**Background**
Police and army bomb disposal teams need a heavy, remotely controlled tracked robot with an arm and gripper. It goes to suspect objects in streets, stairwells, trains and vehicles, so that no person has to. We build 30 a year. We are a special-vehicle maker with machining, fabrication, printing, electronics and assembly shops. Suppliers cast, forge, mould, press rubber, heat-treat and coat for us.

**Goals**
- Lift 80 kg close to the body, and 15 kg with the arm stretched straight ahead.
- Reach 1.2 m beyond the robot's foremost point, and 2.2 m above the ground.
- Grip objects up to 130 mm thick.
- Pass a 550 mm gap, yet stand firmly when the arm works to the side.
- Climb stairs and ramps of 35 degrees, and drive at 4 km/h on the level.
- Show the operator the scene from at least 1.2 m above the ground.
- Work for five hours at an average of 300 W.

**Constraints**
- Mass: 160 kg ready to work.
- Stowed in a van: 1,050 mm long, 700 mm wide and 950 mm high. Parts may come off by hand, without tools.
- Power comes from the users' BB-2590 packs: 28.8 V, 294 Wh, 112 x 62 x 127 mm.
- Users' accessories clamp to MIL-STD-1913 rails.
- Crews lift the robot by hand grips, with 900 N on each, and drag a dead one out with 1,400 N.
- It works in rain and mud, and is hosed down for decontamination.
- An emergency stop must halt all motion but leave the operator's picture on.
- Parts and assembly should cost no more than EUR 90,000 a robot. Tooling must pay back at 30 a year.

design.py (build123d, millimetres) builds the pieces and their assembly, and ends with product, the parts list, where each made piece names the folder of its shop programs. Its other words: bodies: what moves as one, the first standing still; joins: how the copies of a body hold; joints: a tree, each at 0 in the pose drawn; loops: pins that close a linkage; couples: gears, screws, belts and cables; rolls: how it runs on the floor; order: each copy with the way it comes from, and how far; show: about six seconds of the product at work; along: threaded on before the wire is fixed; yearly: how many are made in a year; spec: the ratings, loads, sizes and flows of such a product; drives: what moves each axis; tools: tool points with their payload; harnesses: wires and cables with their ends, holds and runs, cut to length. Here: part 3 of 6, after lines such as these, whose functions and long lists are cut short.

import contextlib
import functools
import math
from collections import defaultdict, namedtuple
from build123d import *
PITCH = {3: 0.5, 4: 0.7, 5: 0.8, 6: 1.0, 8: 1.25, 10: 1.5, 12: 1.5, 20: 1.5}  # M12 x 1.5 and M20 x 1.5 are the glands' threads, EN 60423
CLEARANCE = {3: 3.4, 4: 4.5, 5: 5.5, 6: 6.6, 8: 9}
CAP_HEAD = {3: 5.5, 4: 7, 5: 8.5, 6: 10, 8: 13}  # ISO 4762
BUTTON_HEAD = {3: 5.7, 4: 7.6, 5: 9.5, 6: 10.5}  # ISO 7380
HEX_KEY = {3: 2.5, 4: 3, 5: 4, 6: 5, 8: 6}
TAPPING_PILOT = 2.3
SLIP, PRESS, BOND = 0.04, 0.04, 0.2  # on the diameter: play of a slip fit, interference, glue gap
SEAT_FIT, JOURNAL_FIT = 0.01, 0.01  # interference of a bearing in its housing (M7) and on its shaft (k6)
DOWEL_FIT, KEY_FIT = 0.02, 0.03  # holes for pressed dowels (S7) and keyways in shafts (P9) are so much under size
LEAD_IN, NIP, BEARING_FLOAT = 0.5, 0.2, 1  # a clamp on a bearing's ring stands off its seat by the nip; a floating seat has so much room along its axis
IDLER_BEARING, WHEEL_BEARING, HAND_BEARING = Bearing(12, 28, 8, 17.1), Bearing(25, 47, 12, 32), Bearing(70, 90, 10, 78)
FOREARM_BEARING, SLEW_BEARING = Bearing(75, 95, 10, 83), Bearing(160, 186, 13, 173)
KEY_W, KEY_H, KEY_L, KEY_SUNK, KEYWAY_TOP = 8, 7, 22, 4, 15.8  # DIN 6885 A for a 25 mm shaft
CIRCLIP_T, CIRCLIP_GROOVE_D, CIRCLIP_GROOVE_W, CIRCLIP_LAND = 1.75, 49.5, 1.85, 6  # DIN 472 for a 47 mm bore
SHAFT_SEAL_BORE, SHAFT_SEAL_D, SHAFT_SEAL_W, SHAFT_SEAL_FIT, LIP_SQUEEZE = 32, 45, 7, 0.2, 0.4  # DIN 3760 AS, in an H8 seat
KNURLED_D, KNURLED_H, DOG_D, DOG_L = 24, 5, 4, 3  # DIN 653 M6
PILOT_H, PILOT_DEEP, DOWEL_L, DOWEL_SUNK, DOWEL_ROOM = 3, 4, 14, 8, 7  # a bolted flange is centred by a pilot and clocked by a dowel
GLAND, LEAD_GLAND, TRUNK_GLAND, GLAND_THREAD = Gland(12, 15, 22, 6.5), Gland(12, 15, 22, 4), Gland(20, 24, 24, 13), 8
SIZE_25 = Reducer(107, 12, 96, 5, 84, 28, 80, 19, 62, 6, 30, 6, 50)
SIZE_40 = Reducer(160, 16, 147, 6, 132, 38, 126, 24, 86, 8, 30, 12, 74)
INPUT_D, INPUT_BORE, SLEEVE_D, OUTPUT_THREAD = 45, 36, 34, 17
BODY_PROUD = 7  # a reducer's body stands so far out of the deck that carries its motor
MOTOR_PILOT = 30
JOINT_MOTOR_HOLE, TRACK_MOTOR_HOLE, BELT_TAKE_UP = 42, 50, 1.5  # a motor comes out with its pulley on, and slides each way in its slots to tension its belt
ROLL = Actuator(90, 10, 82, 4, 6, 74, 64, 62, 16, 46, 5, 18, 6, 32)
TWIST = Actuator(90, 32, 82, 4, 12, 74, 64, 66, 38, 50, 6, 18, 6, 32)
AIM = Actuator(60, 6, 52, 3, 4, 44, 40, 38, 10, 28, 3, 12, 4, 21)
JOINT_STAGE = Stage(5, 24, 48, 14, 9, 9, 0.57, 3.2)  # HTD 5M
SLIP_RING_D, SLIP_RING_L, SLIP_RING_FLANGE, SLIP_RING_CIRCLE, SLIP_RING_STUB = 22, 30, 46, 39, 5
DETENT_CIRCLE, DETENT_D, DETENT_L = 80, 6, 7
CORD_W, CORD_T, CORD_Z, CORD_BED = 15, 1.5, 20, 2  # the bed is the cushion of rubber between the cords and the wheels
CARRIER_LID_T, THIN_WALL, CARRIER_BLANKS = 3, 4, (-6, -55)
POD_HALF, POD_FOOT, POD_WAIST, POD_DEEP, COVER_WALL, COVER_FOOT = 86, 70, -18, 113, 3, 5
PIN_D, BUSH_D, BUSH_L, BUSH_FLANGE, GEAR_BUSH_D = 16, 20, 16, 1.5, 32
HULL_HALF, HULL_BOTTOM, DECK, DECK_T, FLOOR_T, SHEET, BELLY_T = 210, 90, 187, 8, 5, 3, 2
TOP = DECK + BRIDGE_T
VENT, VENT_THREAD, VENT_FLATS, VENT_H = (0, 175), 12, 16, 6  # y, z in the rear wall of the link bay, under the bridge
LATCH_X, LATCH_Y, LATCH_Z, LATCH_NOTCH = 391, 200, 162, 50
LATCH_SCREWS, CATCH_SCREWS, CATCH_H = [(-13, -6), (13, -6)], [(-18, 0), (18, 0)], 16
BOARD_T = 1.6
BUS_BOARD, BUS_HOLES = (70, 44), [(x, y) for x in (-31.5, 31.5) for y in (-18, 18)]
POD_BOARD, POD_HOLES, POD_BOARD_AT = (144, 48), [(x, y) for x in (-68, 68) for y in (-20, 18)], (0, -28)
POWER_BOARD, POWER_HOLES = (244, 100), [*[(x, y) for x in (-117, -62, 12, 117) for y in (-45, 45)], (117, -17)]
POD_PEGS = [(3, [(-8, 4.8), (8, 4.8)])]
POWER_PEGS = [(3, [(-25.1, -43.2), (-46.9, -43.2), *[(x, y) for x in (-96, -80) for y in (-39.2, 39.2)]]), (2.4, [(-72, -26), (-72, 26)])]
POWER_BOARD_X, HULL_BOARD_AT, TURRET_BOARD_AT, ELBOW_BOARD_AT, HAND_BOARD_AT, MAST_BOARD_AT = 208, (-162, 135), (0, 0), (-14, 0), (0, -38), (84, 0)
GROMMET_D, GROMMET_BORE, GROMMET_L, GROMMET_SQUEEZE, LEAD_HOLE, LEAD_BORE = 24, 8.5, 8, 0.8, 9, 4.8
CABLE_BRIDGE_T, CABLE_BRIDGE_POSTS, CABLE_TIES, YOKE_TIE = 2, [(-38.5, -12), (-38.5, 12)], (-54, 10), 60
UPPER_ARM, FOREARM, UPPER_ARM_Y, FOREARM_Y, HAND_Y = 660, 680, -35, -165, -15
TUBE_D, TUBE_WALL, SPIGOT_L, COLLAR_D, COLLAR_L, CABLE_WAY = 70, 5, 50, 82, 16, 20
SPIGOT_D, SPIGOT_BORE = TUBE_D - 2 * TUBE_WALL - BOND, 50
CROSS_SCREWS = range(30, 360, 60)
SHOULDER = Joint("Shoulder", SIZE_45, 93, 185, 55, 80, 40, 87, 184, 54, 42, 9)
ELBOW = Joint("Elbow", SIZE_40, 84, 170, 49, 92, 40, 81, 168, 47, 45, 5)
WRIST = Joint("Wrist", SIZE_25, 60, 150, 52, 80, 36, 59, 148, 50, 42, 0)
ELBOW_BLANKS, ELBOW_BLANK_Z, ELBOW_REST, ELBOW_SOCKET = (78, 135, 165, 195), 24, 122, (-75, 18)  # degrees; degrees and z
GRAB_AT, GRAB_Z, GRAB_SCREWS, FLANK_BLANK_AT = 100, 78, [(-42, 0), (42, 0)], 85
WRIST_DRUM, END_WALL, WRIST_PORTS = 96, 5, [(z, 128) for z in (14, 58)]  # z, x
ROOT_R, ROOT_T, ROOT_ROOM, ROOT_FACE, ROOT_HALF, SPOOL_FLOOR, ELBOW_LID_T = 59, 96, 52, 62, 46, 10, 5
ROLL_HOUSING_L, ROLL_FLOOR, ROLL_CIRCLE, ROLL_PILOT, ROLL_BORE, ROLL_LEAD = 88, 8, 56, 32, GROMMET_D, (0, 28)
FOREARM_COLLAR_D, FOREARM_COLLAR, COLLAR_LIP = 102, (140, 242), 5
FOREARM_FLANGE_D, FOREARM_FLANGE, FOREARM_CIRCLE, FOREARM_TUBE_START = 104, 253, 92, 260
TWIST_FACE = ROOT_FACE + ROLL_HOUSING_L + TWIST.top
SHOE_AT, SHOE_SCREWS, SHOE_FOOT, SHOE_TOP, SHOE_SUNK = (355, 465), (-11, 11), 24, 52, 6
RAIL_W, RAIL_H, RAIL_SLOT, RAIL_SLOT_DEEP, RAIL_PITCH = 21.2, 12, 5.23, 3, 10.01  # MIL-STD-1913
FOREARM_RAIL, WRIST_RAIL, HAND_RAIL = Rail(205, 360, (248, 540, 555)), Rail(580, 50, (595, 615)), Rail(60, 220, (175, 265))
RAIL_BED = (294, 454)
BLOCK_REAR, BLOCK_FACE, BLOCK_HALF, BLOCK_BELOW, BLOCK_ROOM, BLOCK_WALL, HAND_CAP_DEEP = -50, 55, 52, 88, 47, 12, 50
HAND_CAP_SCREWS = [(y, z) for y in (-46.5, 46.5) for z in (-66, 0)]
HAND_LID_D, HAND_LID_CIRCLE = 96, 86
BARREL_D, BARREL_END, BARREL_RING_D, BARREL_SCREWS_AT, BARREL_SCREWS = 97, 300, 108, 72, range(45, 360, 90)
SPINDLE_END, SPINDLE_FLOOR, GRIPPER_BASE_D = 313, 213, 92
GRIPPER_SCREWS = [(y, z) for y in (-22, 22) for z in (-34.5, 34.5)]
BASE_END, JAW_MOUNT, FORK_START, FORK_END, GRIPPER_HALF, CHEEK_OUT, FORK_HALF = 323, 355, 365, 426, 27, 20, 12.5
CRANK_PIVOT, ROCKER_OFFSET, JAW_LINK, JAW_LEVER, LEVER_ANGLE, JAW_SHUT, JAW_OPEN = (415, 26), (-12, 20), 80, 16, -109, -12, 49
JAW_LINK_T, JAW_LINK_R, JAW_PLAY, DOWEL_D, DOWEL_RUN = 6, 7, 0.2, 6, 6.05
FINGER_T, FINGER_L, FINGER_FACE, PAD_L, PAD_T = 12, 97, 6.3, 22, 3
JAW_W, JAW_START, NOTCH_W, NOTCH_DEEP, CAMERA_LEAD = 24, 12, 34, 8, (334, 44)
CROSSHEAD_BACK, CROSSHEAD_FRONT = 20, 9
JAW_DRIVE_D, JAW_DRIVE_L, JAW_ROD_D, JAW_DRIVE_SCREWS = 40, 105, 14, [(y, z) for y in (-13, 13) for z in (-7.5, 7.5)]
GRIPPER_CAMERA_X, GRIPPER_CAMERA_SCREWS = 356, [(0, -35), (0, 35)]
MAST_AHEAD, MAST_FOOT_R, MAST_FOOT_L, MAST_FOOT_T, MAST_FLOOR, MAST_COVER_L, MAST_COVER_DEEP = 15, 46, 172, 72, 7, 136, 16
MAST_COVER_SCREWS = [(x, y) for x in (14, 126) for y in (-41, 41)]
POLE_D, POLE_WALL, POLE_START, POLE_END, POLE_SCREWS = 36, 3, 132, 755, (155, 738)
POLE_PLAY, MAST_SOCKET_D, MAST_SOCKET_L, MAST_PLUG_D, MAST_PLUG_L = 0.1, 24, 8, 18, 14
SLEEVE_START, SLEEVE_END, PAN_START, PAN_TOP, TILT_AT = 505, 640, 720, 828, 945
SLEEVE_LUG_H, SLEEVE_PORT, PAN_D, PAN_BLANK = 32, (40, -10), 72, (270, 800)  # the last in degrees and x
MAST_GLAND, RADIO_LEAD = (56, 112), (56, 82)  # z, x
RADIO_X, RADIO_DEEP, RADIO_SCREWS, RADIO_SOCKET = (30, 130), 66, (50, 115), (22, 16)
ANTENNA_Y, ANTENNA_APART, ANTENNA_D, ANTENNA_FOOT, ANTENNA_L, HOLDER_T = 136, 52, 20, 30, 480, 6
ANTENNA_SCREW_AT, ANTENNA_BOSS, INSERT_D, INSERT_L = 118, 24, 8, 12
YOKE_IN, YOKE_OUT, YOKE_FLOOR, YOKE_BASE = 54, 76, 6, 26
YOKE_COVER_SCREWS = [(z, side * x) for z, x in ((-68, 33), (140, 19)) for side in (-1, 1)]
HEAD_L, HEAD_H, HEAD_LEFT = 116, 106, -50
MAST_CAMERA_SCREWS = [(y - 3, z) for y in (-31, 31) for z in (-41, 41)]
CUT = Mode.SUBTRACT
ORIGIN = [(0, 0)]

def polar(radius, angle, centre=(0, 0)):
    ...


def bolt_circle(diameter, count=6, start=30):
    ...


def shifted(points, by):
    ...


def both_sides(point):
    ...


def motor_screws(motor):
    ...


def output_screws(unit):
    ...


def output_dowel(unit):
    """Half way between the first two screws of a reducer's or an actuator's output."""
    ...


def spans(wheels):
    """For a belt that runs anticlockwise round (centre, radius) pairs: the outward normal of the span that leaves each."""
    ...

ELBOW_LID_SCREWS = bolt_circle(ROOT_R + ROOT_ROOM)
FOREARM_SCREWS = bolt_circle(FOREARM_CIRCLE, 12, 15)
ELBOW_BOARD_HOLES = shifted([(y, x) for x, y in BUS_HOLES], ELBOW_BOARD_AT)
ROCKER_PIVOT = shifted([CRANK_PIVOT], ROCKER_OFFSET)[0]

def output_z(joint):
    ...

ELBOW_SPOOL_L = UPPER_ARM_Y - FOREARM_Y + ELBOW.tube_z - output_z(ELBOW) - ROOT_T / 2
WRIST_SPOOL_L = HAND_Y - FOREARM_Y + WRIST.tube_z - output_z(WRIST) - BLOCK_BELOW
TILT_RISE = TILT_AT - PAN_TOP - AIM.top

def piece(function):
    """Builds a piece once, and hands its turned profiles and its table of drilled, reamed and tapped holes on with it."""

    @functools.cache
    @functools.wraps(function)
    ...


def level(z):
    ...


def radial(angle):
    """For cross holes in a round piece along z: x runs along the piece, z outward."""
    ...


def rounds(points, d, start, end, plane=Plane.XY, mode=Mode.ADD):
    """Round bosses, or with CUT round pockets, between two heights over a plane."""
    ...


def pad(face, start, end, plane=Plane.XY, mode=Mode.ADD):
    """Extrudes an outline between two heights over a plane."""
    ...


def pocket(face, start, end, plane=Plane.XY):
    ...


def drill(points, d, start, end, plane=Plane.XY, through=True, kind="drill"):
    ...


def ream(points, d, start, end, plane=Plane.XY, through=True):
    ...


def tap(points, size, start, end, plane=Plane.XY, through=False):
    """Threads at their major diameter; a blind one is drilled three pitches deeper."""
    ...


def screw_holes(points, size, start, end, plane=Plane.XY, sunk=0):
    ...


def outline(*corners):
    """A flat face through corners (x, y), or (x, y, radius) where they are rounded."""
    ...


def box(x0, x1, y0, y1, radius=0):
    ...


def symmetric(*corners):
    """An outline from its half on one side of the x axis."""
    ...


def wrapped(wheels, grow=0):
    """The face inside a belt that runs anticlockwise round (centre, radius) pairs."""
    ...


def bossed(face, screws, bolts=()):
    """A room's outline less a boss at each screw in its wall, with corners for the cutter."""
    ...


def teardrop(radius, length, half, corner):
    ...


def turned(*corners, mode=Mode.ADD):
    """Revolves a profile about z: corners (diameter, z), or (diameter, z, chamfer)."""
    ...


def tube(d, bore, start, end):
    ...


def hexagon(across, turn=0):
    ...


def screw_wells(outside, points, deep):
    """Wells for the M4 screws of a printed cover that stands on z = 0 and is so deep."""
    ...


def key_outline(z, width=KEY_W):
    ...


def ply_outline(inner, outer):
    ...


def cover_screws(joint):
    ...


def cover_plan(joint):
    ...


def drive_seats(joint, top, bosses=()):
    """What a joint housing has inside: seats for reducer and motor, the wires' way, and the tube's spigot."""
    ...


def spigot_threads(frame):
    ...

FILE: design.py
@piece
def make_shoulder_housing():
    with BuildPart() as housing:
        pad(wrapped(teardrop(SHOULDER.r, SHOULDER.length, SHOULDER.half, 6)), 0, SHOULDER.thick)
        drive_seats(SHOULDER, SHOULDER.thick)
    return housing.part


ELBOW_PLAN = teardrop(ELBOW.r, ELBOW.length, ELBOW.half, 4)
ELBOW_FLANK = spans(ELBOW_PLAN)[0]
GRAB_FACE = Plane((*polar(GRAB_AT, ELBOW_FLANK + 90, polar(ELBOW.r, ELBOW_FLANK)), GRAB_Z), (*polar(1, ELBOW_FLANK + 90), 0), (*polar(1, ELBOW_FLANK), 0))
FLANK_BLANK = Plane((*polar(FLANK_BLANK_AT, -ELBOW_FLANK - 90, polar(ELBOW.r, -ELBOW_FLANK)), ELBOW_BLANK_Z), (0, 0, 1), (*polar(1, -ELBOW_FLANK), 0))


@piece
def make_elbow_housing():
    with BuildPart() as housing:
        pad(wrapped(ELBOW_PLAN), 0, ELBOW.thick)
        drive_seats(ELBOW, ELBOW.thick, [tuple(GRAB_FACE.from_local_coords((x, y, -4)))[:2] for x, y in GRAB_SCREWS])
        tap(GRAB_SCREWS, 4, 0, -8, GRAB_FACE)
        for angle in ELBOW_BLANKS:  # threads for accessories
            tap([(ELBOW_BLANK_Z, 0)], 5, ELBOW.r, ELBOW.r - 9, radial(angle))
        tap(ORIGIN, 5, 0, -9, FLANK_BLANK, True)
    return housing.part


@piece
def make_elbow_grab():
    """A bow on the elbow's flank, to guide the arm by when it is taken off."""
    foot, half, high, bar = GRAB_SCREWS[1][0] + 6, 35, 42, 9
    with BuildPart() as grab:
        pad(box(-foot, foot, -6, 6, 3), 0, COVER_FOOT)
        pad(outline((-half, 0), (half, 0), (half, high, 20), (-half, high, 20)), -5, 5, Plane.XZ)
        pocket(outline((bar - half, 0), (half - bar, 0), (half - bar, high - bar, 11), (bar - half, high - bar, 11)), -6, 6, Plane.XZ)
        screw_holes(GRAB_SCREWS, 4, COVER_FOOT, 0)
    return grab.part


@piece
def make_elbow_rest():
    """A block on the elbow's drum, in the housing's frame."""
    with BuildPart() as rest:
        pad(box(58, 86, -13, 13, 3), ELBOW.r - 2, ELBOW.r + 8, radial(ELBOW_REST))
        rounds(ORIGIN, 2 * ELBOW.r, 0, ELBOW.thick, mode=CUT)
    return rest.part


@piece
def make_wrist_housing():
    rail_screws = [FOREARM - s for s in FOREARM_RAIL.screws[1:] + WRIST_RAIL.screws]
    with BuildPart() as housing:
        with BuildSketch() as plan:
            Circle(WRIST.r)
            add(box(0, WRIST.length, -WRIST.half, WRIST.half, 6))
            fillet([v for v in plan.vertices() if 0 < v.X < WRIST.r], 60)
        extrude(amount=WRIST.thick)
        rounds(ORIGIN, 2 * WRIST.r - 2, WRIST.thick, WRIST_DRUM)
        drive_seats(WRIST, WRIST_DRUM, [(x, 5 - WRIST.half) for x in rail_screws])
        tap([(WRIST.tube_z, x) for x in rail_screws], 4, -WRIST.half, 9 - WRIST.half, Plane.ZX)
        tap(WRIST_PORTS, 12, -WRIST.half, 18 - WRIST.half, Plane.ZX, True)
    return housing.part


@piece
def make_cable_bridge():
    """It carries the wires over a joint's belt, with a waist for each tie."""
    post = CABLE_BRIDGE_POSTS[1]
    with BuildPart() as bridge:
        with BuildSketch():
            add(box(CABLE_TIES[0] - 7, CABLE_TIES[1] + 7, -9, 9, 2))
            add(box(post[0] - 6, post[0] + 6, -post[1] - 5, post[1] + 5, 4))
            with Locations(*[(x, y) for x in CABLE_TIES for y in (-9, 9)]):
                RectangleRounded(5, 6, 1, mode=CUT)
        extrude(amount=CABLE_BRIDGE_T)
        screw_holes(CABLE_BRIDGE_POSTS, 3, CABLE_BRIDGE_T, 0)
    return bridge.part


def belt_cover(wheels, deep, screws, edge=8, rim=0):
    """A printed cup that stands on z = 0 and reaches to z = deep, with a rounded edge and a flat rim."""
    with BuildPart() as cover:
        pad(wrapped(wheels, -rim), 0, deep)
        fillet(cover.edges().group_by(Axis.Z)[-(deep > 0)], edge)
        pad(wrapped(wheels), 0, math.copysign(COVER_FOOT, deep))
        outside = cover.part
        with BuildPart(mode=CUT) as room:
            pad(wrapped(wheels, -rim - COVER_WALL), 0, deep - math.copysign(COVER_WALL, deep))
            fillet(room.edges().group_by(Axis.Z)[-(deep > 0)], edge - COVER_WALL)
        screw_wells(outside, screws, deep)
    return cover.part


def joint_cover(joint):
    return belt_cover(cover_plan(joint), -joint.cover_deep, cover_screws(joint), rim=joint.cover_rim)


@piece
def make_shoulder_cover():
    return joint_cover(SHOULDER)


@piece
def make_elbow_cover():
    return joint_cover(ELBOW)


@piece
def make_wrist_cover():
    """Where it is wider than the housing's waist, a ledge inside its rim gives the sealant a land."""
    inner = WRIST.half - THIN_WALL
    with BuildPart() as cover:
        add(joint_cover(WRIST))
        with BuildSketch():
            add(wrapped(cover_plan(WRIST)))
            add(box(-WRIST.r, WRIST.length, -inner, inner), mode=CUT)
            with Locations(*cover_screws(WRIST)):
                Circle(CLEARANCE[4] / 2, mode=CUT)
        extrude(amount=-COVER_WALL)
    return cover.part


def cross_holes(z, outside, inside):
    for angle in CROSS_SCREWS:
        screw_holes([(z, 0)], 5, outside / 2, inside / 2 - 1, radial(angle))


@piece
def make_tube_collar():
    with BuildPart() as collar:
        turned((TUBE_D + BOND, 0, LEAD_IN), (COLLAR_D, 0, LEAD_IN), (COLLAR_D, COLLAR_L, 2), (TUBE_D + BOND, COLLAR_L, LEAD_IN))
        cross_holes(COLLAR_L / 2, COLLAR_D, TUBE_D)
    return collar.part


@piece
def make_upper_arm_tube():
    length = UPPER_ARM - SHOULDER.length - ELBOW.length
    with BuildPart() as arm:
        tube(TUBE_D, TUBE_D - 2 * TUBE_WALL, 0, length)
        for z in (COLLAR_L / 2, length - COLLAR_L / 2):
            cross_holes(z, TUBE_D, TUBE_D - 2 * TUBE_WALL)
    return arm.part


@piece
def make_forearm_tube():
    """Along z from the elbow; y toward the near side."""
    end, bore = FOREARM - WRIST.length, TUBE_D - 2 * TUBE_WALL
    with BuildPart() as arm:
        tube(TUBE_D, bore, FOREARM_TUBE_START, end)
        for z in (FOREARM_TUBE_START + COLLAR_L / 2, end - COLLAR_L / 2):
            cross_holes(z, TUBE_D, bore)
        tap([(shoe + z, 0) for shoe in SHOE_AT for z in SHOE_SCREWS], 4, TUBE_D / 2, bore / 2 - 1, radial(90), True)
    return arm.part


def spool_holes(reducer, length):
    screw_holes(output_screws(reducer), reducer.out_screw, length, 0)
    ream(output_dowel(reducer), DOWEL_RUN, 0, DOWEL_ROOM, through=False)
    ream(output_dowel(reducer), DOWEL_D - DOWEL_FIT, length, length - DOWEL_SUNK - 1, through=False)


def spool_seat(reducer, bottom, turn=0):
    """Under a floor that is bolted to a spool: pilot, dowel hole, screw holes and the grommet's hole."""
    plane, floor = Plane.XY.rotated((0, 0, turn)), bottom + SPOOL_FLOOR
    rounds(ORIGIN, reducer.pilot, bottom, bottom + PILOT_DEEP, mode=CUT)
    drill(ORIGIN, GROMMET_D, bottom + PILOT_DEEP, floor)
    screw_holes(output_screws(reducer), reducer.out_screw, bottom, floor, plane)
    ream(output_dowel(reducer), DOWEL_RUN, bottom, bottom + DOWEL_ROOM, plane, False)


@piece
def make_elbow_spool():
    """From the elbow reducer's output to the forearm; its rim shields the joint."""
    rim, end, pilot, bore, waist = ELBOW.thick - output_z(ELBOW) + 1, ELBOW_SPOOL_L, SIZE_40.pilot - SLIP, SIZE_40.pilot - 6, 102
    with BuildPart() as spool:
        turned((bore, -PILOT_H), (pilot, -PILOT_H, LEAD_IN), (pilot, 0), (waist, 0, 1), (waist, rim), (SIZE_40.flange + 2, rim), (SIZE_40.flange + 2, rim + 3, 1), (138, rim + 3),
               (138, rim + 14, 4), (2 * ROOT_R, rim + 14), (2 * ROOT_R, end), (pilot, end), (pilot, end + PILOT_H, LEAD_IN), (bore, end + PILOT_H))
        spool_holes(SIZE_40, end)
    return spool.part


@piece
def make_wrist_spool():
    end, pilot, bore, rim = WRIST_SPOOL_L, SIZE_25.pilot - SLIP, SIZE_25.pilot - 6, SIZE_25.flange - 1
    with BuildPart() as spool:
        turned((bore, -PILOT_H), (pilot, -PILOT_H, LEAD_IN), (pilot, 0), (75, 0, 1), (75, end - 5), (rim, end - 5, 1), (rim, end, 1), (pilot, end), (pilot, end + PILOT_H, LEAD_IN), (bore, end + PILOT_H))
        spool_holes(SIZE_25, end)
    return spool.part


def roll_seat(face, back):
    """Pilot, threads and wire holes for a roll housing, on a face that looks along x."""
    rounds(ORIGIN, ROLL_PILOT, face - PILOT_DEEP, face, Plane.YZ, CUT)
    drill(ORIGIN, ROLL_BORE, face, back, Plane.YZ)
    drill([ROLL_LEAD], 9, face, back, Plane.YZ)
    tap(bolt_circle(ROLL_CIRCLE, 6, 0), 6, face, back, Plane.YZ, True)


def root_outline():
    with BuildSketch() as plan:
        Circle(ROOT_R)
        add(box(0, ROOT_FACE, -ROOT_HALF, ROOT_HALF))
        fillet([v for v in plan.vertices() if 0 < v.X < ROOT_FACE - 1], 11)
    return plan.sketch


@piece
def make_forearm_root():
    """z along the elbow's axis, x along the forearm."""
    bottom, floor = -ROOT_T / 2, SPOOL_FLOOR - ROOT_T / 2
    with BuildPart() as root:
        pad(root_outline(), bottom, ROOT_T / 2)
        rounds(ORIGIN, 2 * ROOT_ROOM, floor, ROOT_T / 2, mode=CUT)
        spool_seat(SIZE_40, bottom)
        tap([(ELBOW_SOCKET[1], 0)], 12, ROOT_R, ROOT_ROOM - 1, radial(ELBOW_SOCKET[0]), True)
        tap(ELBOW_BOARD_HOLES, 3, bottom, floor, through=True)
        tap(ELBOW_LID_SCREWS, 3, ROOT_T / 2, ROOT_T / 2 - 8)
        roll_seat(ROOT_FACE, ROOT_FACE - 21)
    return root.part


@piece
def make_elbow_lid():
    """With a square accessory pad."""
    with BuildPart() as lid:
        pad(root_outline(), 0, ELBOW_LID_T)
        pad(box(-30, 38, -34, 34, 4), ELBOW_LID_T, ELBOW_LID_T + 8)
        tap([(4, -8)], 6, ELBOW_LID_T + 8, ELBOW_LID_T + 1)
        screw_holes(ELBOW_LID_SCREWS, 3, ELBOW_LID_T, 0)
    return lid.part


def roll_housing(barrel_screws=()):
    with BuildPart() as housing:
        turned((ROLL_BORE, -PILOT_H), (ROLL_PILOT - 0.1, -PILOT_H, LEAD_IN), (ROLL_PILOT - 0.1, 0), (ROLL.flange - SLIP, 0, LEAD_IN), (ROLL.flange - SLIP, ROLL_HOUSING_L, LEAD_IN),
               (ROLL.body, ROLL_HOUSING_L, LEAD_IN), (ROLL.body, ROLL_FLOOR), (ROLL_BORE, ROLL_FLOOR))
        screw_holes(bolt_circle(ROLL_CIRCLE, 6, 0), 6, 0, ROLL_FLOOR)
        drill([ROLL_LEAD], 9, 0, ROLL_FLOOR)
        tap(bolt_circle(TWIST.circle, TWIST.count), TWIST.screw, ROLL_HOUSING_L, ROLL_HOUSING_L - 14)
        for angle in barrel_screws:
            tap([(BARREL_SCREWS_AT - BLOCK_FACE, 0)], 4, ROLL.flange / 2, ROLL.body / 2 - 1, radial(angle), True)
    return housing.part


@piece
def make_roll_housing():
    """The forearm's. It stands in the weather, so its wall has no holes."""
    return roll_housing()


@piece
def make_barrel_housing():
    """The hand's roll housing, with threads for the barrel that covers it."""
    return roll_housing(BARREL_SCREWS)


@piece
def make_forearm_collar():
    """Along z from the elbow. The roll actuator's screws hold it by its lip, and the bearing in its mouth takes the forearm's bending."""
    (start, end), lip, d = FOREARM_COLLAR, ROOT_FACE + ROLL_HOUSING_L + TWIST.thick, FOREARM_COLLAR_D
    seat, throat, room = end - FOREARM_BEARING.width - 0.5, TWIST.output + 4, TWIST.flange + 2
    with BuildPart() as collar:
        turned((throat, lip), (TWIST.flange, lip), (TWIST.flange, start, LEAD_IN), (d + 6, start, 2), (d + 6, start + 12, 1), (d, start + 12), (d, end, 1),
               (FOREARM_BEARING.d + SLIP, end, LEAD_IN), (FOREARM_BEARING.d + SLIP, seat), (room, seat), (room, lip + COLLAR_LIP), (throat, lip + COLLAR_LIP))
        screw_holes(bolt_circle(TWIST.circle, TWIST.count), TWIST.screw, lip, lip + COLLAR_LIP)
    return collar.part


@piece
def make_forearm_spindle():
    """From the roll actuator's output through the collar's bearing to the flange that the forearm is bolted to."""
    mouth, journal, pilot, bore = FOREARM_COLLAR[1], FOREARM_BEARING.bore + JOURNAL_FIT, TWIST.pilot - SLIP, TUBE_D - 8
    seat, floor = mouth - FOREARM_BEARING.width, TWIST_FACE + SPOOL_FLOOR
    with BuildPart() as spindle:
        turned((ROLL_BORE, TWIST_FACE - PILOT_H), (pilot, TWIST_FACE - PILOT_H, LEAD_IN), (pilot, TWIST_FACE), (TUBE_D, TWIST_FACE, 1), (TUBE_D, seat - 4), (journal, seat - 1), (journal, mouth),
               (80, mouth), (80, mouth + 1), (FOREARM_FLANGE_D, mouth + 1, LEAD_IN), (FOREARM_FLANGE_D, FOREARM_FLANGE, LEAD_IN), (bore, FOREARM_FLANGE, LEAD_IN), (bore, floor), (ROLL_BORE, floor))
        screw_holes(output_screws(TWIST), TWIST.out_screw, TWIST_FACE, floor)
        ream(output_dowel(TWIST), DOWEL_RUN, TWIST_FACE, floor)
        tap(FOREARM_SCREWS, 5, FOREARM_FLANGE, mouth + 1, through=True)
        ream([(FOREARM_CIRCLE / 2, 0)], DOWEL_D - DOWEL_FIT, FOREARM_FLANGE, mouth + 1)
        tap([(FOREARM_RAIL.screws[0], 0)], 4, FOREARM_FLANGE_D / 2, FOREARM_FLANGE_D / 2 - 9, radial(180))
    return spindle.part


@piece
def make_forearm_flange():
    """Bonded and screwed into the forearm's tube; with its twelve screws out, the forearm comes off the roll actuator."""
    pilot, start, bore = TUBE_D - 8 - SLIP, FOREARM_TUBE_START, 32
    with BuildPart() as flange:
        turned((bore, FOREARM_FLANGE - PILOT_H), (pilot, FOREARM_FLANGE - PILOT_H, LEAD_IN), (pilot, FOREARM_FLANGE), (FOREARM_COLLAR_D, FOREARM_FLANGE, LEAD_IN), (FOREARM_COLLAR_D, start, LEAD_IN),
               (SPIGOT_D, start), (SPIGOT_D, start + SPIGOT_L, 1), (SPIGOT_BORE, start + SPIGOT_L), (SPIGOT_BORE, start + COLLAR_L), (bore, start + COLLAR_L))
        screw_holes(FOREARM_SCREWS, 5, FOREARM_FLANGE, start)
        ream([(FOREARM_CIRCLE / 2, 0)], DOWEL_RUN, FOREARM_FLANGE, start)
        spigot_threads(Pos(0, 0, start))
    return flange.part


RAIL_SIDE = [(7.8, 0), (7.8, RAIL_H - 6), (RAIL_W / 2, RAIL_H - 3.2), (RAIL_W / 2, RAIL_H - 2.7), (7.9, RAIL_H)]  # y, z
RAIL_SECTION = RAIL_SIDE + [(-y, z) for y, z in reversed(RAIL_SIDE)]


def rail_slots(rail):
    return [rail.start + RAIL_PITCH * k for k in range(1, round(rail.length / RAIL_PITCH))]


def accessory_rail(rail):
    with BuildPart() as bar:
        pad(outline(*RAIL_SECTION), rail.start, rail.start + rail.length, Plane.YZ)
        with BuildSketch(level(RAIL_H)):
            with Locations(*[(x, 0) for x in rail_slots(rail)]):
                Rectangle(RAIL_SLOT, 2 * RAIL_W)
        extrude(amount=-RAIL_SLOT_DEEP, mode=CUT)
        screw_holes([(x, 0) for x in rail.screws], 4, RAIL_H, 0, sunk=RAIL_H - 4)
    return bar.part


@piece
def make_forearm_rail():
    return accessory_rail(FOREARM_RAIL)


@piece
def make_wrist_rail():
    return accessory_rail(WRIST_RAIL)


@piece
def make_hand_rail():
    return accessory_rail(HAND_RAIL)


@piece
def make_rail_bed():
    """A bar between the forearm's tube and its rail; x along the forearm's axis, z outward."""
    with BuildPart() as bed:
        pad(box(*RAIL_BED, -15, 15, 3), 28, FOREARM_FLANGE_D / 2)
        pocket(box(RAIL_BED[0] + 12, RAIL_BED[1] - 12, -11, 11, 3), 28, FOREARM_FLANGE_D / 2 - COVER_WALL)
        rounds(ORIGIN, TUBE_D, *RAIL_BED, Plane.YZ, CUT)
    return bed.part


def shoe_block():
    """x along the forearm's axis, z outward."""
    half = 46
    pad(box(-half, half, -22, 22, 5), SHOE_FOOT, SHOE_TOP)
    rounds(ORIGIN, TUBE_D, -half, half, Plane.YZ, CUT)
    screw_holes([(x, 0) for x in SHOE_SCREWS], 4, SHOE_TOP, SHOE_FOOT, sunk=SHOE_SUNK)


@piece
def make_accessory_shoe():
    with BuildPart() as shoe:
        shoe_block()
        pocket(box(-32, 32, -8, 8, 6), SHOE_TOP - SHOE_SUNK, SHOE_TOP)
        drill([(x, y) for x in (-38, 0, 38) for y in (-15, 15)], 5, SHOE_TOP, SHOE_TOP - 8, through=False)
    return shoe.part


@piece
def make_grooved_shoe():
    with BuildPart() as shoe:
        shoe_block()
        for x in (-24, 3):
            pocket(box(x - 2, x + 2, -23, 23), SHOE_TOP - 3, SHOE_TOP)
        drill([(x, y) for x in (24, 38) for y in (-12, 12)], 3, SHOE_TOP, SHOE_TOP - 6, through=False)
    return shoe.part


# ================================================================ hand
@piece
def make_hand_block():
    """x along the hand, z along the wrist's axis."""
    wall, floor, roof = BLOCK_FACE - BLOCK_WALL, SPOOL_FLOOR - BLOCK_BELOW, BLOCK_HALF - 11
    with BuildPart() as block:
        pad(box(-BLOCK_HALF, BLOCK_HALF, -BLOCK_BELOW, BLOCK_HALF, 4), BLOCK_REAR, BLOCK_FACE, Plane.YZ)
        pocket(bossed(outline((-BLOCK_ROOM, floor, 11), (BLOCK_ROOM, floor, 11), (BLOCK_ROOM, 12, 30), (24, roof, 30), (-24, roof, 30), (-BLOCK_ROOM, 12, 30)), HAND_CAP_SCREWS), BLOCK_REAR, wall, Plane.YZ)
        spool_seat(SIZE_25, -BLOCK_BELOW, 30)
        drill(bolt_circle(SIZE_25.out_circle, 6, 0), 12, BLOCK_HALF, 22)  # the driver's way to those screws
        tap(bolt_circle(HAND_LID_CIRCLE, 4, 45), 3, BLOCK_HALF, BLOCK_HALF - 7)
        roll_seat(BLOCK_FACE, wall)
        tap(shifted(BUS_HOLES, HAND_BOARD_AT) + bolt_circle(SLIP_RING_CIRCLE, 3), 3, BLOCK_FACE, wall, Plane.YZ, True)
        tap(HAND_CAP_SCREWS, 4, BLOCK_REAR, BLOCK_REAR + 9, Plane.YZ)
    return block.part


@piece
def make_hand_lid():
    with BuildPart() as lid:
        rounds(ORIGIN, HAND_LID_D, 0, SHEET)
        screw_holes(bolt_circle(HAND_LID_CIRCLE, 4, 45), 3, SHEET, 0)
    return lid.part


@piece
def make_hand_cap():
    half, corner = BLOCK_HALF - 0.5, 10
    low = corner + 1 - BLOCK_BELOW
    with BuildPart() as cap:
        add(belt_cover([((0, 0), half), ((corner - half, low), corner), ((half - corner, low), corner)], -HAND_CAP_DEEP, HAND_CAP_SCREWS))
        for side in (-1, 1):  # raised panels on each flank, either side of the upper screw
            pad(box(-56, -10, corner - HAND_CAP_DEEP, -COVER_FOOT, 3), side * (half - 1), side * (half + 1.5), Plane.YZ)
            pad(box(corner - HAND_CAP_DEEP, -COVER_FOOT, -8, 8, 3), half - 2, half + 1.5, radial(90 + side * 65))
    return cap.part


@piece
def make_hand_barrel():
    """Along z from the wrist. The spindle's bearing slides into its mouth, and retaining compound holds it where it has settled."""
    seat, step, bore = BARREL_END - HAND_BEARING.width - 0.5, BLOCK_FACE + ROLL_HOUSING_L + ROLL.top, 86
    with BuildPart() as barrel:
        turned((ROLL.flange + 0.1, BLOCK_FACE, LEAD_IN), (BARREL_D, BLOCK_FACE), (BARREL_D, BARREL_END - 16), (BARREL_RING_D, BARREL_END - 16, 2), (BARREL_RING_D, BARREL_END, 2),
               (HAND_BEARING.d + SLIP, BARREL_END, LEAD_IN), (HAND_BEARING.d + SLIP, seat), (bore, seat), (bore, step), (ROLL.flange + 0.1, step))
        for angle in BARREL_SCREWS:
            screw_holes([(BARREL_SCREWS_AT, 0)], 4, BARREL_D / 2, bore / 2, radial(angle))
        tap([(z, 0) for z in HAND_RAIL.screws], 4, BARREL_D / 2, bore / 2 - 1, radial(180), True)
    return barrel.part


@piece
def make_gripper_spindle():
    start, seat, journal = BLOCK_FACE + ROLL_HOUSING_L + ROLL.top, BARREL_END - HAND_BEARING.width, HAND_BEARING.bore + JOURNAL_FIT
    with BuildPart() as spindle:
        turned((ROLL_BORE, start - PILOT_H), (ROLL.pilot - SLIP, start - PILOT_H, LEAD_IN), (ROLL.pilot - SLIP, start), (66, start, 1), (66, seat - 4), (journal, seat - 1), (journal, BARREL_END),
               (75, BARREL_END), (75, BARREL_END + 2), (GRIPPER_BASE_D, BARREL_END + 2, LEAD_IN), (GRIPPER_BASE_D, SPINDLE_END, LEAD_IN),
               (58, SPINDLE_END, LEAD_IN), (58, SPINDLE_FLOOR), (ROLL_BORE, SPINDLE_FLOOR))
        screw_holes(bolt_circle(ROLL.out_circle), ROLL.out_screw, start, SPINDLE_FLOOR)
        ream(output_dowel(ROLL), DOWEL_RUN, start, start + DOWEL_ROOM, through=False)
        tap(GRIPPER_SCREWS, 5, SPINDLE_END, BARREL_END + 2, through=True)
    return spindle.part


@piece
def make_gripper_body():
    half = GRIPPER_BASE_D / 2
    with BuildPart() as body:
        rounds(ORIGIN, GRIPPER_BASE_D, SPINDLE_END, BASE_END, Plane.YZ)
        pad(symmetric((BASE_END, half + 1), (FORK_START + 10, half + 1, 12), (ROCKER_PIVOT[0] - 10, 56, 10), (ROCKER_PIVOT[0] + 8, 56, 8), (FORK_END, 28, 10)), -CHEEK_OUT, CHEEK_OUT)
        pad(box(BASE_END, FORK_START, -half - 1, half + 1), -GRIPPER_HALF, GRIPPER_HALF)
        pocket(box(FORK_START, FORK_END, -60, 60), -FORK_HALF, FORK_HALF)
        rounds(ORIGIN, JAW_DRIVE_D + 0.1, SPINDLE_END, JAW_MOUNT, Plane.YZ, CUT)
        pad(symmetric((BASE_END - 1, 13.3), (BASE_END, 13.3), (BASE_END, 10, 3.2), (GRIPPER_CAMERA_X - 11, 10)), GRIPPER_HALF, CAMERA_LEAD[1])  # the camera's cable leaves by a grommet
        pocket(box(-7, 7, 0, CAMERA_LEAD[1] - GROMMET_L, 6.5), SPINDLE_END, BASE_END + 18, Plane.YZ)
        drill([(CAMERA_LEAD[0], 0)], LEAD_HOLE, CAMERA_LEAD[1], CAMERA_LEAD[1] - GROMMET_L - 4)
        drill(ORIGIN, JAW_ROD_D + 1, JAW_MOUNT, FORK_START, Plane.YZ)
        screw_holes(JAW_DRIVE_SCREWS, 4, JAW_MOUNT, FORK_START, Plane.YZ)
        screw_holes(GRIPPER_SCREWS, 5, SPINDLE_END, BASE_END, Plane.YZ)
        ream(both_sides(CRANK_PIVOT) + both_sides(ROCKER_PIVOT), DOWEL_D - DOWEL_FIT, CHEEK_OUT, -CHEEK_OUT)
        tap(shifted(GRIPPER_CAMERA_SCREWS, (GRIPPER_CAMERA_X, 0)), 4, GRIPPER_HALF, GRIPPER_HALF - 10)
    return body.part


@piece
def make_crosshead():
    half = 17
    with BuildPart() as head:
        pad(symmetric((-CROSSHEAD_BACK, 8), (-9, half, 2), (CROSSHEAD_FRONT, half, 2)), -FINGER_T / 2, FINGER_T / 2)
        for side in (-1, 1):
            pocket(box(-3.05, 3.05, side * 6.5, side * 25, 3.05), -FINGER_T / 2, FINGER_T / 2)
        screw_holes(ORIGIN, 6, CROSSHEAD_FRONT, -CROSSHEAD_BACK, Plane.YZ)
    return head.part


@piece
def make_jaw_crank():
    lever = polar(JAW_LEVER, LEVER_ANGLE)
    with BuildPart() as crank:
        pad(wrapped([((0, 0), JAW_LINK_R), ((JAW_LINK, 0), JAW_LINK_R)]), 0, JAW_LINK_T)
        pad(wrapped([((0, 0), JAW_LINK_R), (lever, JAW_LINK_R), ((20, 0), JAW_LINK_R)]), 0, JAW_LINK_T)
        fillet(crank.edges().filter_by(Axis.Z).sort_by_distance((22, -JAW_LINK_R, 0))[0], 12)
        ream(ORIGIN, DOWEL_RUN, JAW_LINK_T, 0)
        ream([lever, (JAW_LINK, 0)], DOWEL_D - DOWEL_FIT, JAW_LINK_T, 0)
    return crank.part


@piece
def make_jaw_rocker():
    with BuildPart() as rocker:
        with BuildSketch():
            SlotCenterPoint((JAW_LINK / 2, 0), (JAW_LINK, 0), 2 * JAW_LINK_R)
        extrude(amount=JAW_LINK_T)
        ream(ORIGIN, DOWEL_RUN, JAW_LINK_T, 0)
        ream([(JAW_LINK, 0)], DOWEL_D - DOWEL_FIT, JAW_LINK_T, 0)
    return rocker.part


@piece
def make_finger():
    """A tongue between the links, and a wider jaw with a notch between its two pads. A bar or a lifting lug hangs on the notch's square face, not on friction."""
    heel, back, hook = ROCKER_OFFSET[0] - 9, ROCKER_OFFSET[1] + 9, FINGER_L - PAD_L
    with BuildPart() as finger:
        pad(outline((-7, -FINGER_FACE, 5), (hook - NOTCH_W, -FINGER_FACE), (hook - 11, NOTCH_DEEP - FINGER_FACE, 6.5), (hook, NOTCH_DEEP - FINGER_FACE, 3.2), (hook, -FINGER_FACE),
                    (FINGER_L, -FINGER_FACE), (FINGER_L, 0, 2), (55, 20, 40), (5, back, 40), (heel, back, 8), (heel, 15, 8)), -JAW_W / 2, JAW_W / 2)
        for side in (-1, 1):
            pocket(box(heel, JAW_START, -FINGER_FACE, back), side * FINGER_T / 2, side * JAW_W / 2)
        ream([(0, 0), ROCKER_OFFSET], DOWEL_RUN, FINGER_T / 2, -FINGER_T / 2)
        drill([(24, 10), (40, 9)], 10, JAW_W / 2, -JAW_W / 2)
    return finger.part


@piece
def make_finger_pad():
    with BuildPart() as rubber:
        with BuildSketch():
            RectangleRounded(PAD_L, JAW_W, 1)
        extrude(amount=PAD_T)
    return rubber.part

# ================================================================ mast
@piece
def make_mast_foot():
    """The pole plugs into it, and comes out by a thumb screw for transport."""
    middle, room = MAST_FOOT_T / 2, 35
    with BuildPart() as foot:
        pad(wrapped(teardrop(MAST_FOOT_R, MAST_FOOT_L, MAST_FOOT_R, 14)), 0, MAST_FOOT_T)
        for side in (-1, 1):
            pocket(outline((MAST_COVER_L, side * MAST_FOOT_R), (MAST_FOOT_L, side * MAST_FOOT_R), (MAST_FOOT_L, side * 24)), 0, MAST_FOOT_T)
        rounds(ORIGIN, ROLL.body, 0, MAST_FOOT_T, mode=CUT)
        pocket(box(43, POLE_START - 6, -room, room, 10.5), MAST_FLOOR, MAST_FOOT_T)
        rounds([(0, middle)], POLE_D + POLE_PLAY, POLE_START, MAST_FOOT_L, Plane.YZ, CUT)
        drill([(0, middle)], MAST_SOCKET_D, POLE_START, POLE_START - 6, Plane.YZ)
        tap(bolt_circle(ROLL.circle), ROLL.screw, 0, 12)
        tap(shifted(BUS_HOLES, MAST_BOARD_AT), 3, 0, MAST_FLOOR, through=True)
        tap(MAST_COVER_SCREWS, 4, MAST_FOOT_T, MAST_FOOT_T - 9)
        tap([(POLE_SCREWS[0], 0)], 6, MAST_FOOT_T, middle + POLE_D / 2 - 1, through=True)
        tap([MAST_GLAND], 12, -MAST_FOOT_R, 1 - room, Plane.ZX, True)
        tap([(middle, x) for x in RADIO_SCREWS], 5, MAST_FOOT_R, room - 3, Plane.ZX, True)
        drill([RADIO_LEAD], 12, MAST_FOOT_R, room, Plane.ZX)
    return foot.part


@piece
def make_mast_cover():
    return belt_cover(teardrop(MAST_FOOT_R, MAST_COVER_L, MAST_FOOT_R, 8), MAST_COVER_DEEP, MAST_COVER_SCREWS, edge=5)


@piece
def make_mast_pole():
    with BuildPart() as pole:
        tube(POLE_D, POLE_D - 2 * POLE_WALL, POLE_START, POLE_END)
        drill([(POLE_SCREWS[0], 0)], DOG_D + 0.2, POLE_D / 2, POLE_D / 2 - POLE_WALL - 1, radial(90))  # for the thumb screw's dog
    return pole.part


@piece
def make_mast_sleeve():
    """A bumper on the upper half of the pole, with a lug toward the rear for accessories."""
    with BuildPart() as sleeve:
        rounds([(-8, 0)], 62, SLEEVE_START, SLEEVE_START + 75)
        rounds([(-6, 0)], 54, SLEEVE_START, SLEEVE_END)
        pad(box(0, 58, -21, 21, 5), SLEEVE_START, SLEEVE_START + SLEEVE_LUG_H)
        pad(box(28, 54, 1, 20, 5), SLEEVE_START, SLEEVE_START + 68)
        drill(ORIGIN, POLE_D + 2 * BOND, SLEEVE_END, SLEEVE_START)
        drill([(41, 10.5)], 12, SLEEVE_START + 68, SLEEVE_START)
        drill([SLEEVE_PORT], 12 + 2 * BOND, SLEEVE_START + SLEEVE_LUG_H, SLEEVE_START)
    return sleeve.part


@piece
def make_pan_housing():
    neck, d = 54, PAN_D
    with BuildPart() as housing:
        turned((POLE_D + BOND, PAN_START, 1), (neck, PAN_START, 2), (neck, POLE_END), (d, POLE_END + 9), (d, PAN_TOP, 1), (AIM.body, PAN_TOP, LEAD_IN),
               (AIM.body, POLE_END + 6), (POLE_D - 2 * POLE_WALL, POLE_END + 6), (POLE_D - 2 * POLE_WALL, POLE_END), (POLE_D + BOND, POLE_END))
        tap(bolt_circle(AIM.circle, AIM.count, 45), AIM.screw, PAN_TOP, PAN_TOP - 8)
        tap([(POLE_SCREWS[1], 0)], 6, neck / 2, POLE_D / 2 - 1, radial(90), True)
        tap([(PAN_BLANK[1], 0)], 5, PAN_D / 2, PAN_D / 2 - 9, radial(PAN_BLANK[0]))
    return housing.part


def yoke_outline(inset=0):
    """z up from the pan actuator's output, x fore and aft."""
    return symmetric((-78 + inset, 42 - inset, 8), (TILT_RISE + 45 - inset, 27 - inset, 8))


@piece
def make_mast_yoke():
    base, skirt = YOKE_BASE, AIM.top - 1
    with BuildPart() as yoke:
        rounds(ORIGIN, 72, -skirt, base)
        pad(box(-26, 26, 0, YOKE_IN), 0, base)
        pad(yoke_outline(), YOKE_IN, YOKE_OUT, Plane.ZX)
        rounds(ORIGIN, AIM.flange + 4, -skirt, 0, mode=CUT)
        rounds(ORIGIN, AIM.pilot - BOND, -PILOT_H, 0)
        rounds([(TILT_RISE, 0)], AIM.pilot - BOND, YOKE_IN - PILOT_H, YOKE_IN, Plane.ZX)
        pocket(yoke_outline(4), YOKE_IN + YOKE_FLOOR, YOKE_OUT, Plane.ZX)  # the wires' way
        pocket(box(-20, 20, -20, YOKE_OUT, 8), YOKE_FLOOR, base - COVER_WALL)
        pad(box(YOKE_TIE - 5, YOKE_TIE + 5, -4, 4), YOKE_IN, YOKE_IN + YOKE_FLOOR + 5, Plane.ZX)  # a bridge for a cable tie
        pocket(box(YOKE_TIE - 2.5, YOKE_TIE + 2.5, -4, 4), YOKE_IN + YOKE_FLOOR, YOKE_IN + YOKE_FLOOR + 2.5, Plane.ZX)
        rounds(YOKE_COVER_SCREWS, 13, YOKE_IN, YOKE_OUT, Plane.ZX)
        drill(YOKE_COVER_SCREWS, TAPPING_PILOT, YOKE_OUT, YOKE_OUT - 12, Plane.ZX, False)
        screw_holes(bolt_circle(AIM.out_circle, AIM.count, 45), AIM.out_screw, base, 0, sunk=base - YOKE_FLOOR)
        screw_holes(shifted(bolt_circle(AIM.out_circle, AIM.count, 45), (TILT_RISE, 0)), AIM.out_screw, YOKE_IN + YOKE_FLOOR, YOKE_IN, Plane.ZX)
        drill(ORIGIN, AIM.bore + 4, YOKE_FLOOR, -PILOT_H)
        drill([(TILT_RISE, 0)], AIM.bore + 4, YOKE_IN + YOKE_FLOOR, YOKE_IN - PILOT_H, Plane.ZX)
    return yoke.part


@piece
def make_yoke_cover():
    with BuildPart() as cover:
        pad(yoke_outline(), 0, SHEET)
        screw_holes(YOKE_COVER_SCREWS, 3, SHEET, 0)
    return cover.part


@piece
def make_camera_head():
    """About the tilt axis, which is y; it looks along -x."""
    right, wall, x, z = YOKE_IN - AIM.top, 4, HEAD_L / 2, HEAD_H / 2
    with BuildPart() as head:
        pad(outline((-x, -z + 3, 3), (-10, -z - 4, 100), (x, -z + 6, 10), (x, z - 6, 10), (-10, z + 4, 100), (-x, z - 3, 3)), -right, -HEAD_LEFT, Plane.XZ)
        chamfer([edge for edge in head.edges() if edge.bounding_box().size.Y < 1], 2)
        pocket(box(-x + 12, x - wall, -z + 9, z - 9, 8), 9 - right, -HEAD_LEFT - wall, Plane.XZ)
        pocket(box(-31, 25, -37, 37, 4), -x, -x + 12, Plane.YZ)
        drill(MAST_CAMERA_SCREWS, TAPPING_PILOT, -x, -x + 12, Plane.YZ)
        drill(ORIGIN, AIM.body + 0.4, right, right - 9, Plane.ZX)
        drill(bolt_circle(AIM.circle, AIM.count, 45), TAPPING_PILOT, right, right - 9, Plane.ZX)
    return head.part


@piece
def make_antenna_holder():
    """x up the mast; z to the rear from the radio's back."""
    reach, (low, high) = ANTENNA_Y - MAST_FOOT_R - RADIO_DEEP, RADIO_X
    sockets = [(side * ANTENNA_APART / 2, reach) for side in (-1, 1)]
    with BuildPart() as holder:
        pad(box(low, high, -31, 31, 4), 0, HOLDER_T)
        for y, _ in sockets:
            pad(box(low + 4, high - 4, y - 3, y + 3), 0, reach)
        rounds(sockets, ANTENNA_D + 5, low, high, Plane.YZ)
        for x in (low, high - 24):
            rounds(sockets, ANTENNA_D + 9, x, x + 24, Plane.YZ)
        clamps = [(ANTENNA_SCREW_AT, y) for y, _ in sockets]
        rounds(clamps, 14, reach, reach + ANTENNA_BOSS)  # a thumb screw frees each antenna for transport
        drill(sockets, ANTENNA_D + 2 * BOND, high, low, Plane.YZ)
        drill(clamps, INSERT_D, reach + ANTENNA_BOSS, reach + ANTENNA_BOSS - INSERT_L)
        screw_holes(clamps, 6, reach + ANTENNA_BOSS, reach + ANTENNA_D / 2 - 1)
        screw_holes([(x, 0) for x in RADIO_SCREWS], 5, HOLDER_T, 0)
    return holder.part


# ================================================================ boards
def bare_board(size, holes, pegs=()):
    with BuildPart() as board:
        with BuildSketch():
            Rectangle(*size)
        extrude(amount=BOARD_T)
        drill(holes, 3.2, BOARD_T, 0)
        for d, places in pegs:  # for the sockets' and fuse holders' locating pegs
            drill(places, d, BOARD_T, 0)
    return board.part


@piece
def make_power_board():
    return bare_board(POWER_BOARD, POWER_HOLES, POWER_PEGS)


@piece
def make_pod_board():
    return bare_board(POD_BOARD, POD_HOLES, POD_PEGS)


@piece
def make_hull_board():
    return bare_board(BUS_BOARD, BUS_HOLES)


@piece
def make_bus_board():
    return bare_board(BUS_BOARD, BUS_HOLES)


# ================================================================ bought parts
def threads(points, size, start, end, plane=Plane.XY, male=False, pitch=None):
    return [{"male": male, "d": size, "pitch": pitch or PITCH[size], "from": list(plane.from_local_coords((x, y, start))), "to": list(plane.from_local_coords((x, y, end)))} for x, y in points]


def flatted(d):
    """A shaft's section with one flat."""
    with BuildSketch() as section:
        Circle(d / 2)
        add(box(d / 2 - 1.5, d, -d, d), mode=CUT)
    return section.sketch


def flange_screws(actuator):
    return bolt_circle(actuator.circle, actuator.count, 180 / actuator.out_count)


@piece
def make_cap_screw(size, length):
    with BuildPart() as screw:
        turned((0, -length), (size, -length), (size, 0), (CAP_HEAD[size], 0), (CAP_HEAD[size], size), (0, size))
        pocket(hexagon(HEX_KEY[size]), size / 2, size)
    return screw.part


@piece
def make_button_screw(size, length):
    head, high = BUTTON_HEAD[size], 0.55 * size
    with BuildPart() as screw:
        turned((0, -length), (size, -length), (size, 0), (head, 0), (0.9 * head, 0.4 * high), (0.5 * head, high), (0, high))
        pocket(hexagon(0.6 * size), high / 3, high)
    return screw.part


@piece
def make_thumb_screw(length, dog=0):
    with BuildPart() as screw:
        turned((0, -length), (6, -length), (6, 0), (KNURLED_D, 0, LEAD_IN), (KNURLED_D, KNURLED_H, LEAD_IN), (0, KNURLED_H))
        rounds(ORIGIN, DOG_D, -length - dog, 0)
        rounds(bolt_circle(KNURLED_D + 1, 24), 2.2, 0, KNURLED_H, mode=CUT)
    return screw.part


@piece
def make_detent():
    with BuildPart() as plunger:
        turned((0, -DETENT_L), (DETENT_D, -DETENT_L, LEAD_IN), (DETENT_D, 0), (4, 0), (2.8, 0.8), (1, 1.2), (0, 1.2))
    return plunger.part


@piece
def make_track_ply(inner, outer):
    with BuildPart() as band:
        pad(ply_outline(inner, outer), -CORD_W / 2, CORD_W / 2)
    return band.part


@piece
def make_tapping_screw():
    with BuildPart() as screw:
        turned((0, -13), (0.6, -13), (2.9, -10.7), (2.9, 0), (5.5, 0), (5.5, 2.4, 1), (0, 2.4))
    return screw.part


@piece
def make_stud(d, length, lead_in=0.6):
    """Set screws and threaded rods hang from z = 0; dowels stand on it."""
    with BuildPart() as stud:
        turned((0, 0), (d, 0, lead_in), (d, length, lead_in), (0, length))
    return stud.part


@piece
def make_nut(size, across, high):
    with BuildPart() as nut:
        pad(hexagon(across), 0, high)
        drill(ORIGIN, size, high, 0)
    return nut.part


@piece
def make_ring(d, bore, high):
    with BuildPart() as ring:
        tube(d, bore, 0, high)
    return ring.part


@piece
def make_o_ring(bore, cord):
    with BuildPart() as ring:
        Torus((bore + cord) / 2, cord / 2)
    return ring.part


@piece
def make_shaft_seal():
    """Its back on z = 0. The belt case is dry, so the sprung lip faces out, toward the mud; grease fills the room between the lips."""
    bore, lip, d, wide, wall = SHAFT_SEAL_BORE, SHAFT_SEAL_BORE - LIP_SQUEEZE, SHAFT_SEAL_D + SHAFT_SEAL_FIT, SHAFT_SEAL_W, 1.5
    with BuildPart() as seal:
        turned((lip, 0), (d, 0, LEAD_IN), (d, wide), (d - 2 * wall, wide), (d - 2 * wall, wall), (bore + 4, wall),
               (bore + 4, wide - 1), (bore + 2, wide - 1), (lip, wide - 2), (bore + 2, wall), (lip, 0.5))
    return seal.part


@piece
def make_circlip():
    lugs = both_sides(polar(CIRCLIP_GROOVE_D / 2 - 3.4, 22))
    with BuildPart() as clip:
        rounds(ORIGIN, CIRCLIP_GROOVE_D, -CIRCLIP_T, 0)
        rounds([(1, 0)], CIRCLIP_GROOVE_D - 6.8, -CIRCLIP_T, 0, mode=CUT)
        pocket(outline((0, 0), *both_sides(polar(CIRCLIP_GROOVE_D, 22))), -CIRCLIP_T, 0)
        rounds(lugs, 6.4, -CIRCLIP_T, 0)
        drill(lugs, 2.5, 0, -CIRCLIP_T)
    return clip.part


def make_inner_ring(bearing):
    return make_ring(bearing.split, bearing.bore, bearing.width)


def make_outer_ring(bearing):
    return make_ring(bearing.d, bearing.split + 0.1, bearing.width)


@piece
def make_link_bush():
    with BuildPart() as bush:
        turned((PIN_D, -BUSH_L), (BUSH_D + PRESS, -BUSH_L, LEAD_IN), (BUSH_D + PRESS, 0), (24, 0), (24, BUSH_FLANGE), (PIN_D, BUSH_FLANGE))
    return bush.part


@piece
def make_key():
    with BuildPart() as key:
        pad(key_outline(0), 0, KEY_H)
        chamfer(key.edges().group_by(Axis.Z)[-1], 0.4)
    return key.part


@piece
def make_spacer(length):
    with BuildPart() as spacer:
        pad(hexagon(5.5), 0, length)
        rounds(ORIGIN, 3, -5, 0)
        rounds(ORIGIN, 3, length - 6, length, mode=CUT)
    return spacer.part


@piece
def make_gland(size):
    nut = size.across + 1.7
    with BuildPart() as gland:
        turned((0, -GLAND_THREAD), (size.thread, -GLAND_THREAD), (size.thread, 5.5), (nut, 5.5), (nut, size.high - 6), (size.thread, size.high), (0, size.high))
        pad(hexagon(size.across), 0, 3.5)
        drill(ORIGIN, size.bore, size.high, -GLAND_THREAD)
    return gland.part


@piece
def make_accessory_socket():
    """With its dust cap on."""
    with BuildPart() as socket:
        turned((0, -GLAND_THREAD), (12, -GLAND_THREAD), (12, 7), (15, 7), (15, 18, 1), (0, 18))
        pad(hexagon(15), 0, 4)
    return socket.part


@piece
def make_port_cap():
    with BuildPart() as cap:
        turned((0, -GLAND_THREAD), (12, -GLAND_THREAD), (12, 0), (17, 0), (17, 3), (14, 3), (14, 6), (17, 6), (17, 16, 1), (0, 16))
        rounds(bolt_circle(17.6, 18), 1.6, 6, 16, mode=CUT)
    return cap.part


@piece
def make_vent():
    """The hull breathes through it. Its membrane, under the cap, lets air pass and keeps water out."""
    with BuildPart() as vent:
        turned((0, -GLAND_THREAD), (VENT_THREAD, -GLAND_THREAD), (VENT_THREAD, 0), (VENT_FLATS - 1, 0), (VENT_FLATS - 1, VENT_H, 1), (0, VENT_H))
        pad(hexagon(VENT_FLATS), 0, 3)
        drill(ORIGIN, 6, -GLAND_THREAD, VENT_H - 1, through=False)
        drill([(0, VENT_H - 2)], 1.5, -VENT_FLATS / 2, VENT_FLATS / 2, Plane.YZ)
    return vent.part


@piece
def make_tie_mount():
    with BuildPart() as mount:
        pad(box(-9.5, 9.5, -9.5, 9.5, 1.5), 0, 1.5)
        pad(box(-4.5, 4.5, -3, 3), 0, 5)
        pocket(box(-2.5, 2.5, -3, 3), 1.5, 3.5)
    return mount.part


@piece
def make_towing_eye():  # DIN 580 M8
    with BuildPart() as eye:
        turned((0, -13), (8, -13), (8, 0), (20, 0), (20, 6, 2), (0, 6))
        with Locations(Pos(0, 0, 18) * Rot(90, 0, 0)):
            Torus(14, 3.9)
    return eye.part


@piece
def make_latch():
    """A wing-turn draw latch: y up, z out of the wall."""
    hook = TOP + CATCH_H - LATCH_Z
    with BuildPart() as latch:
        pad(box(-18, 18, -13, 24, 3), 0, 2)
        pad(box(-8, 8, -10, hook + 2), 2, 5)
        pad(box(-8, 8, hook, hook + 2), -9, 2)
        pad(box(-8.8, -4.8, -8, 8, 2), hook - 2.5, hook, Plane.ZX)
        rounds([(0, 10)], 18, 5, 7)
        pad(box(-15, 15, 3, 19, 6), 7, 9)
        screw_holes(LATCH_SCREWS, 4, 2, 0)
    return latch.part


@piece
def make_stop_button():
    with BuildPart() as button:
        turned((0, -22), (16, -22), (16, 0), (24, 0), (24, 8), (18, 8), (18, 18), (38, 21), (38, 34, 4), (0, 34))
    return button.part


@piece
def make_main_switch():
    with BuildPart() as switch:
        turned((0, -22), (16, -22), (16, 0), (24, 0), (24, 9, 1), (0, 9))
        pad(box(-11, 11, -2.5, 2.5, 2), 9, 22)
    return switch.part


@piece
def make_reducer_case(reducer):
    with BuildPart() as case:
        turned((INPUT_D + 0.1, -reducer.deep), (reducer.body - SLIP, -reducer.deep, 1), (reducer.body - SLIP, 0), (reducer.flange, 0), (reducer.flange, reducer.thick),
               (reducer.output + 0.1, reducer.thick), (reducer.output + 0.1, 0.9), (INPUT_D + 0.1, 0.9))
        screw_holes(bolt_circle(reducer.circle, reducer.count), reducer.screw, reducer.thick, 0)
    return case.part


def locating_holes(unit):
    rounds(ORIGIN, unit.pilot, unit.top - PILOT_DEEP, unit.top, mode=CUT)
    if unit is not AIM:
        rounds(output_dowel(unit), DOWEL_D + DOWEL_FIT, unit.top - DOWEL_SUNK, unit.top, mode=CUT)


def input_end(reducer):
    return BODY_PROUD - reducer.deep - JOINT_STAGE.start - JOINT_STAGE.width


@piece
def make_reducer_output(reducer):
    """With the sleeve that keeps cables off the fast input shaft."""
    end = input_end(reducer) - 1
    with BuildPart() as output:
        turned((reducer.bore, end), (SLEEVE_D, end), (SLEEVE_D, 1), (reducer.output, 1), (reducer.output, reducer.top, LEAD_IN), (reducer.bore, reducer.top))
        locating_holes(reducer)
        rounds(output_screws(reducer), reducer.out_screw, reducer.top - OUTPUT_THREAD, reducer.top, mode=CUT)
    return output.part


@piece
def make_reducer_input(reducer):
    with BuildPart() as shaft:
        rounds(ORIGIN, INPUT_D, input_end(reducer) + JOINT_STAGE.width, 0.8)
        pad(flatted(INPUT_D), input_end(reducer), 0)
        drill(ORIGIN, INPUT_BORE, 1, input_end(reducer))
    return shaft.part


@piece
def make_motor(motor):
    """Its face on z = 0, its shaft toward -z."""
    with BuildPart() as case:
        with BuildSketch():
            RectangleRounded(motor.square, motor.wide, 6)
        extrude(amount=motor.thick)
        gear = 0.4 * motor.length
        turned((0, 0), (motor.d, 0), (motor.d, gear), (motor.d - 2, gear), (motor.d - 2, gear + 2), (motor.d, gear + 2), (motor.d, motor.length, 1.5), (0, motor.length))
        rounds(ORIGIN, MOTOR_PILOT - SLIP, -3, 0)
        rounds(ORIGIN, motor.shaft + 4.1, -3, 30, mode=CUT)
        for x, y in motor_screws(motor):
            pocket(wrapped([((x + end * BELT_TAKE_UP, y), CLEARANCE[motor.screw] / 2) for end in (-1, 1)]), 0, motor.thick)
    return case.part


@piece
def make_motor_shaft(motor, stage):
    with BuildPart() as shaft:
        rounds(ORIGIN, motor.shaft + 4, -stage.start, 29.9)
        pad(flatted(motor.shaft), -motor.reach, 0)
    return shaft.part
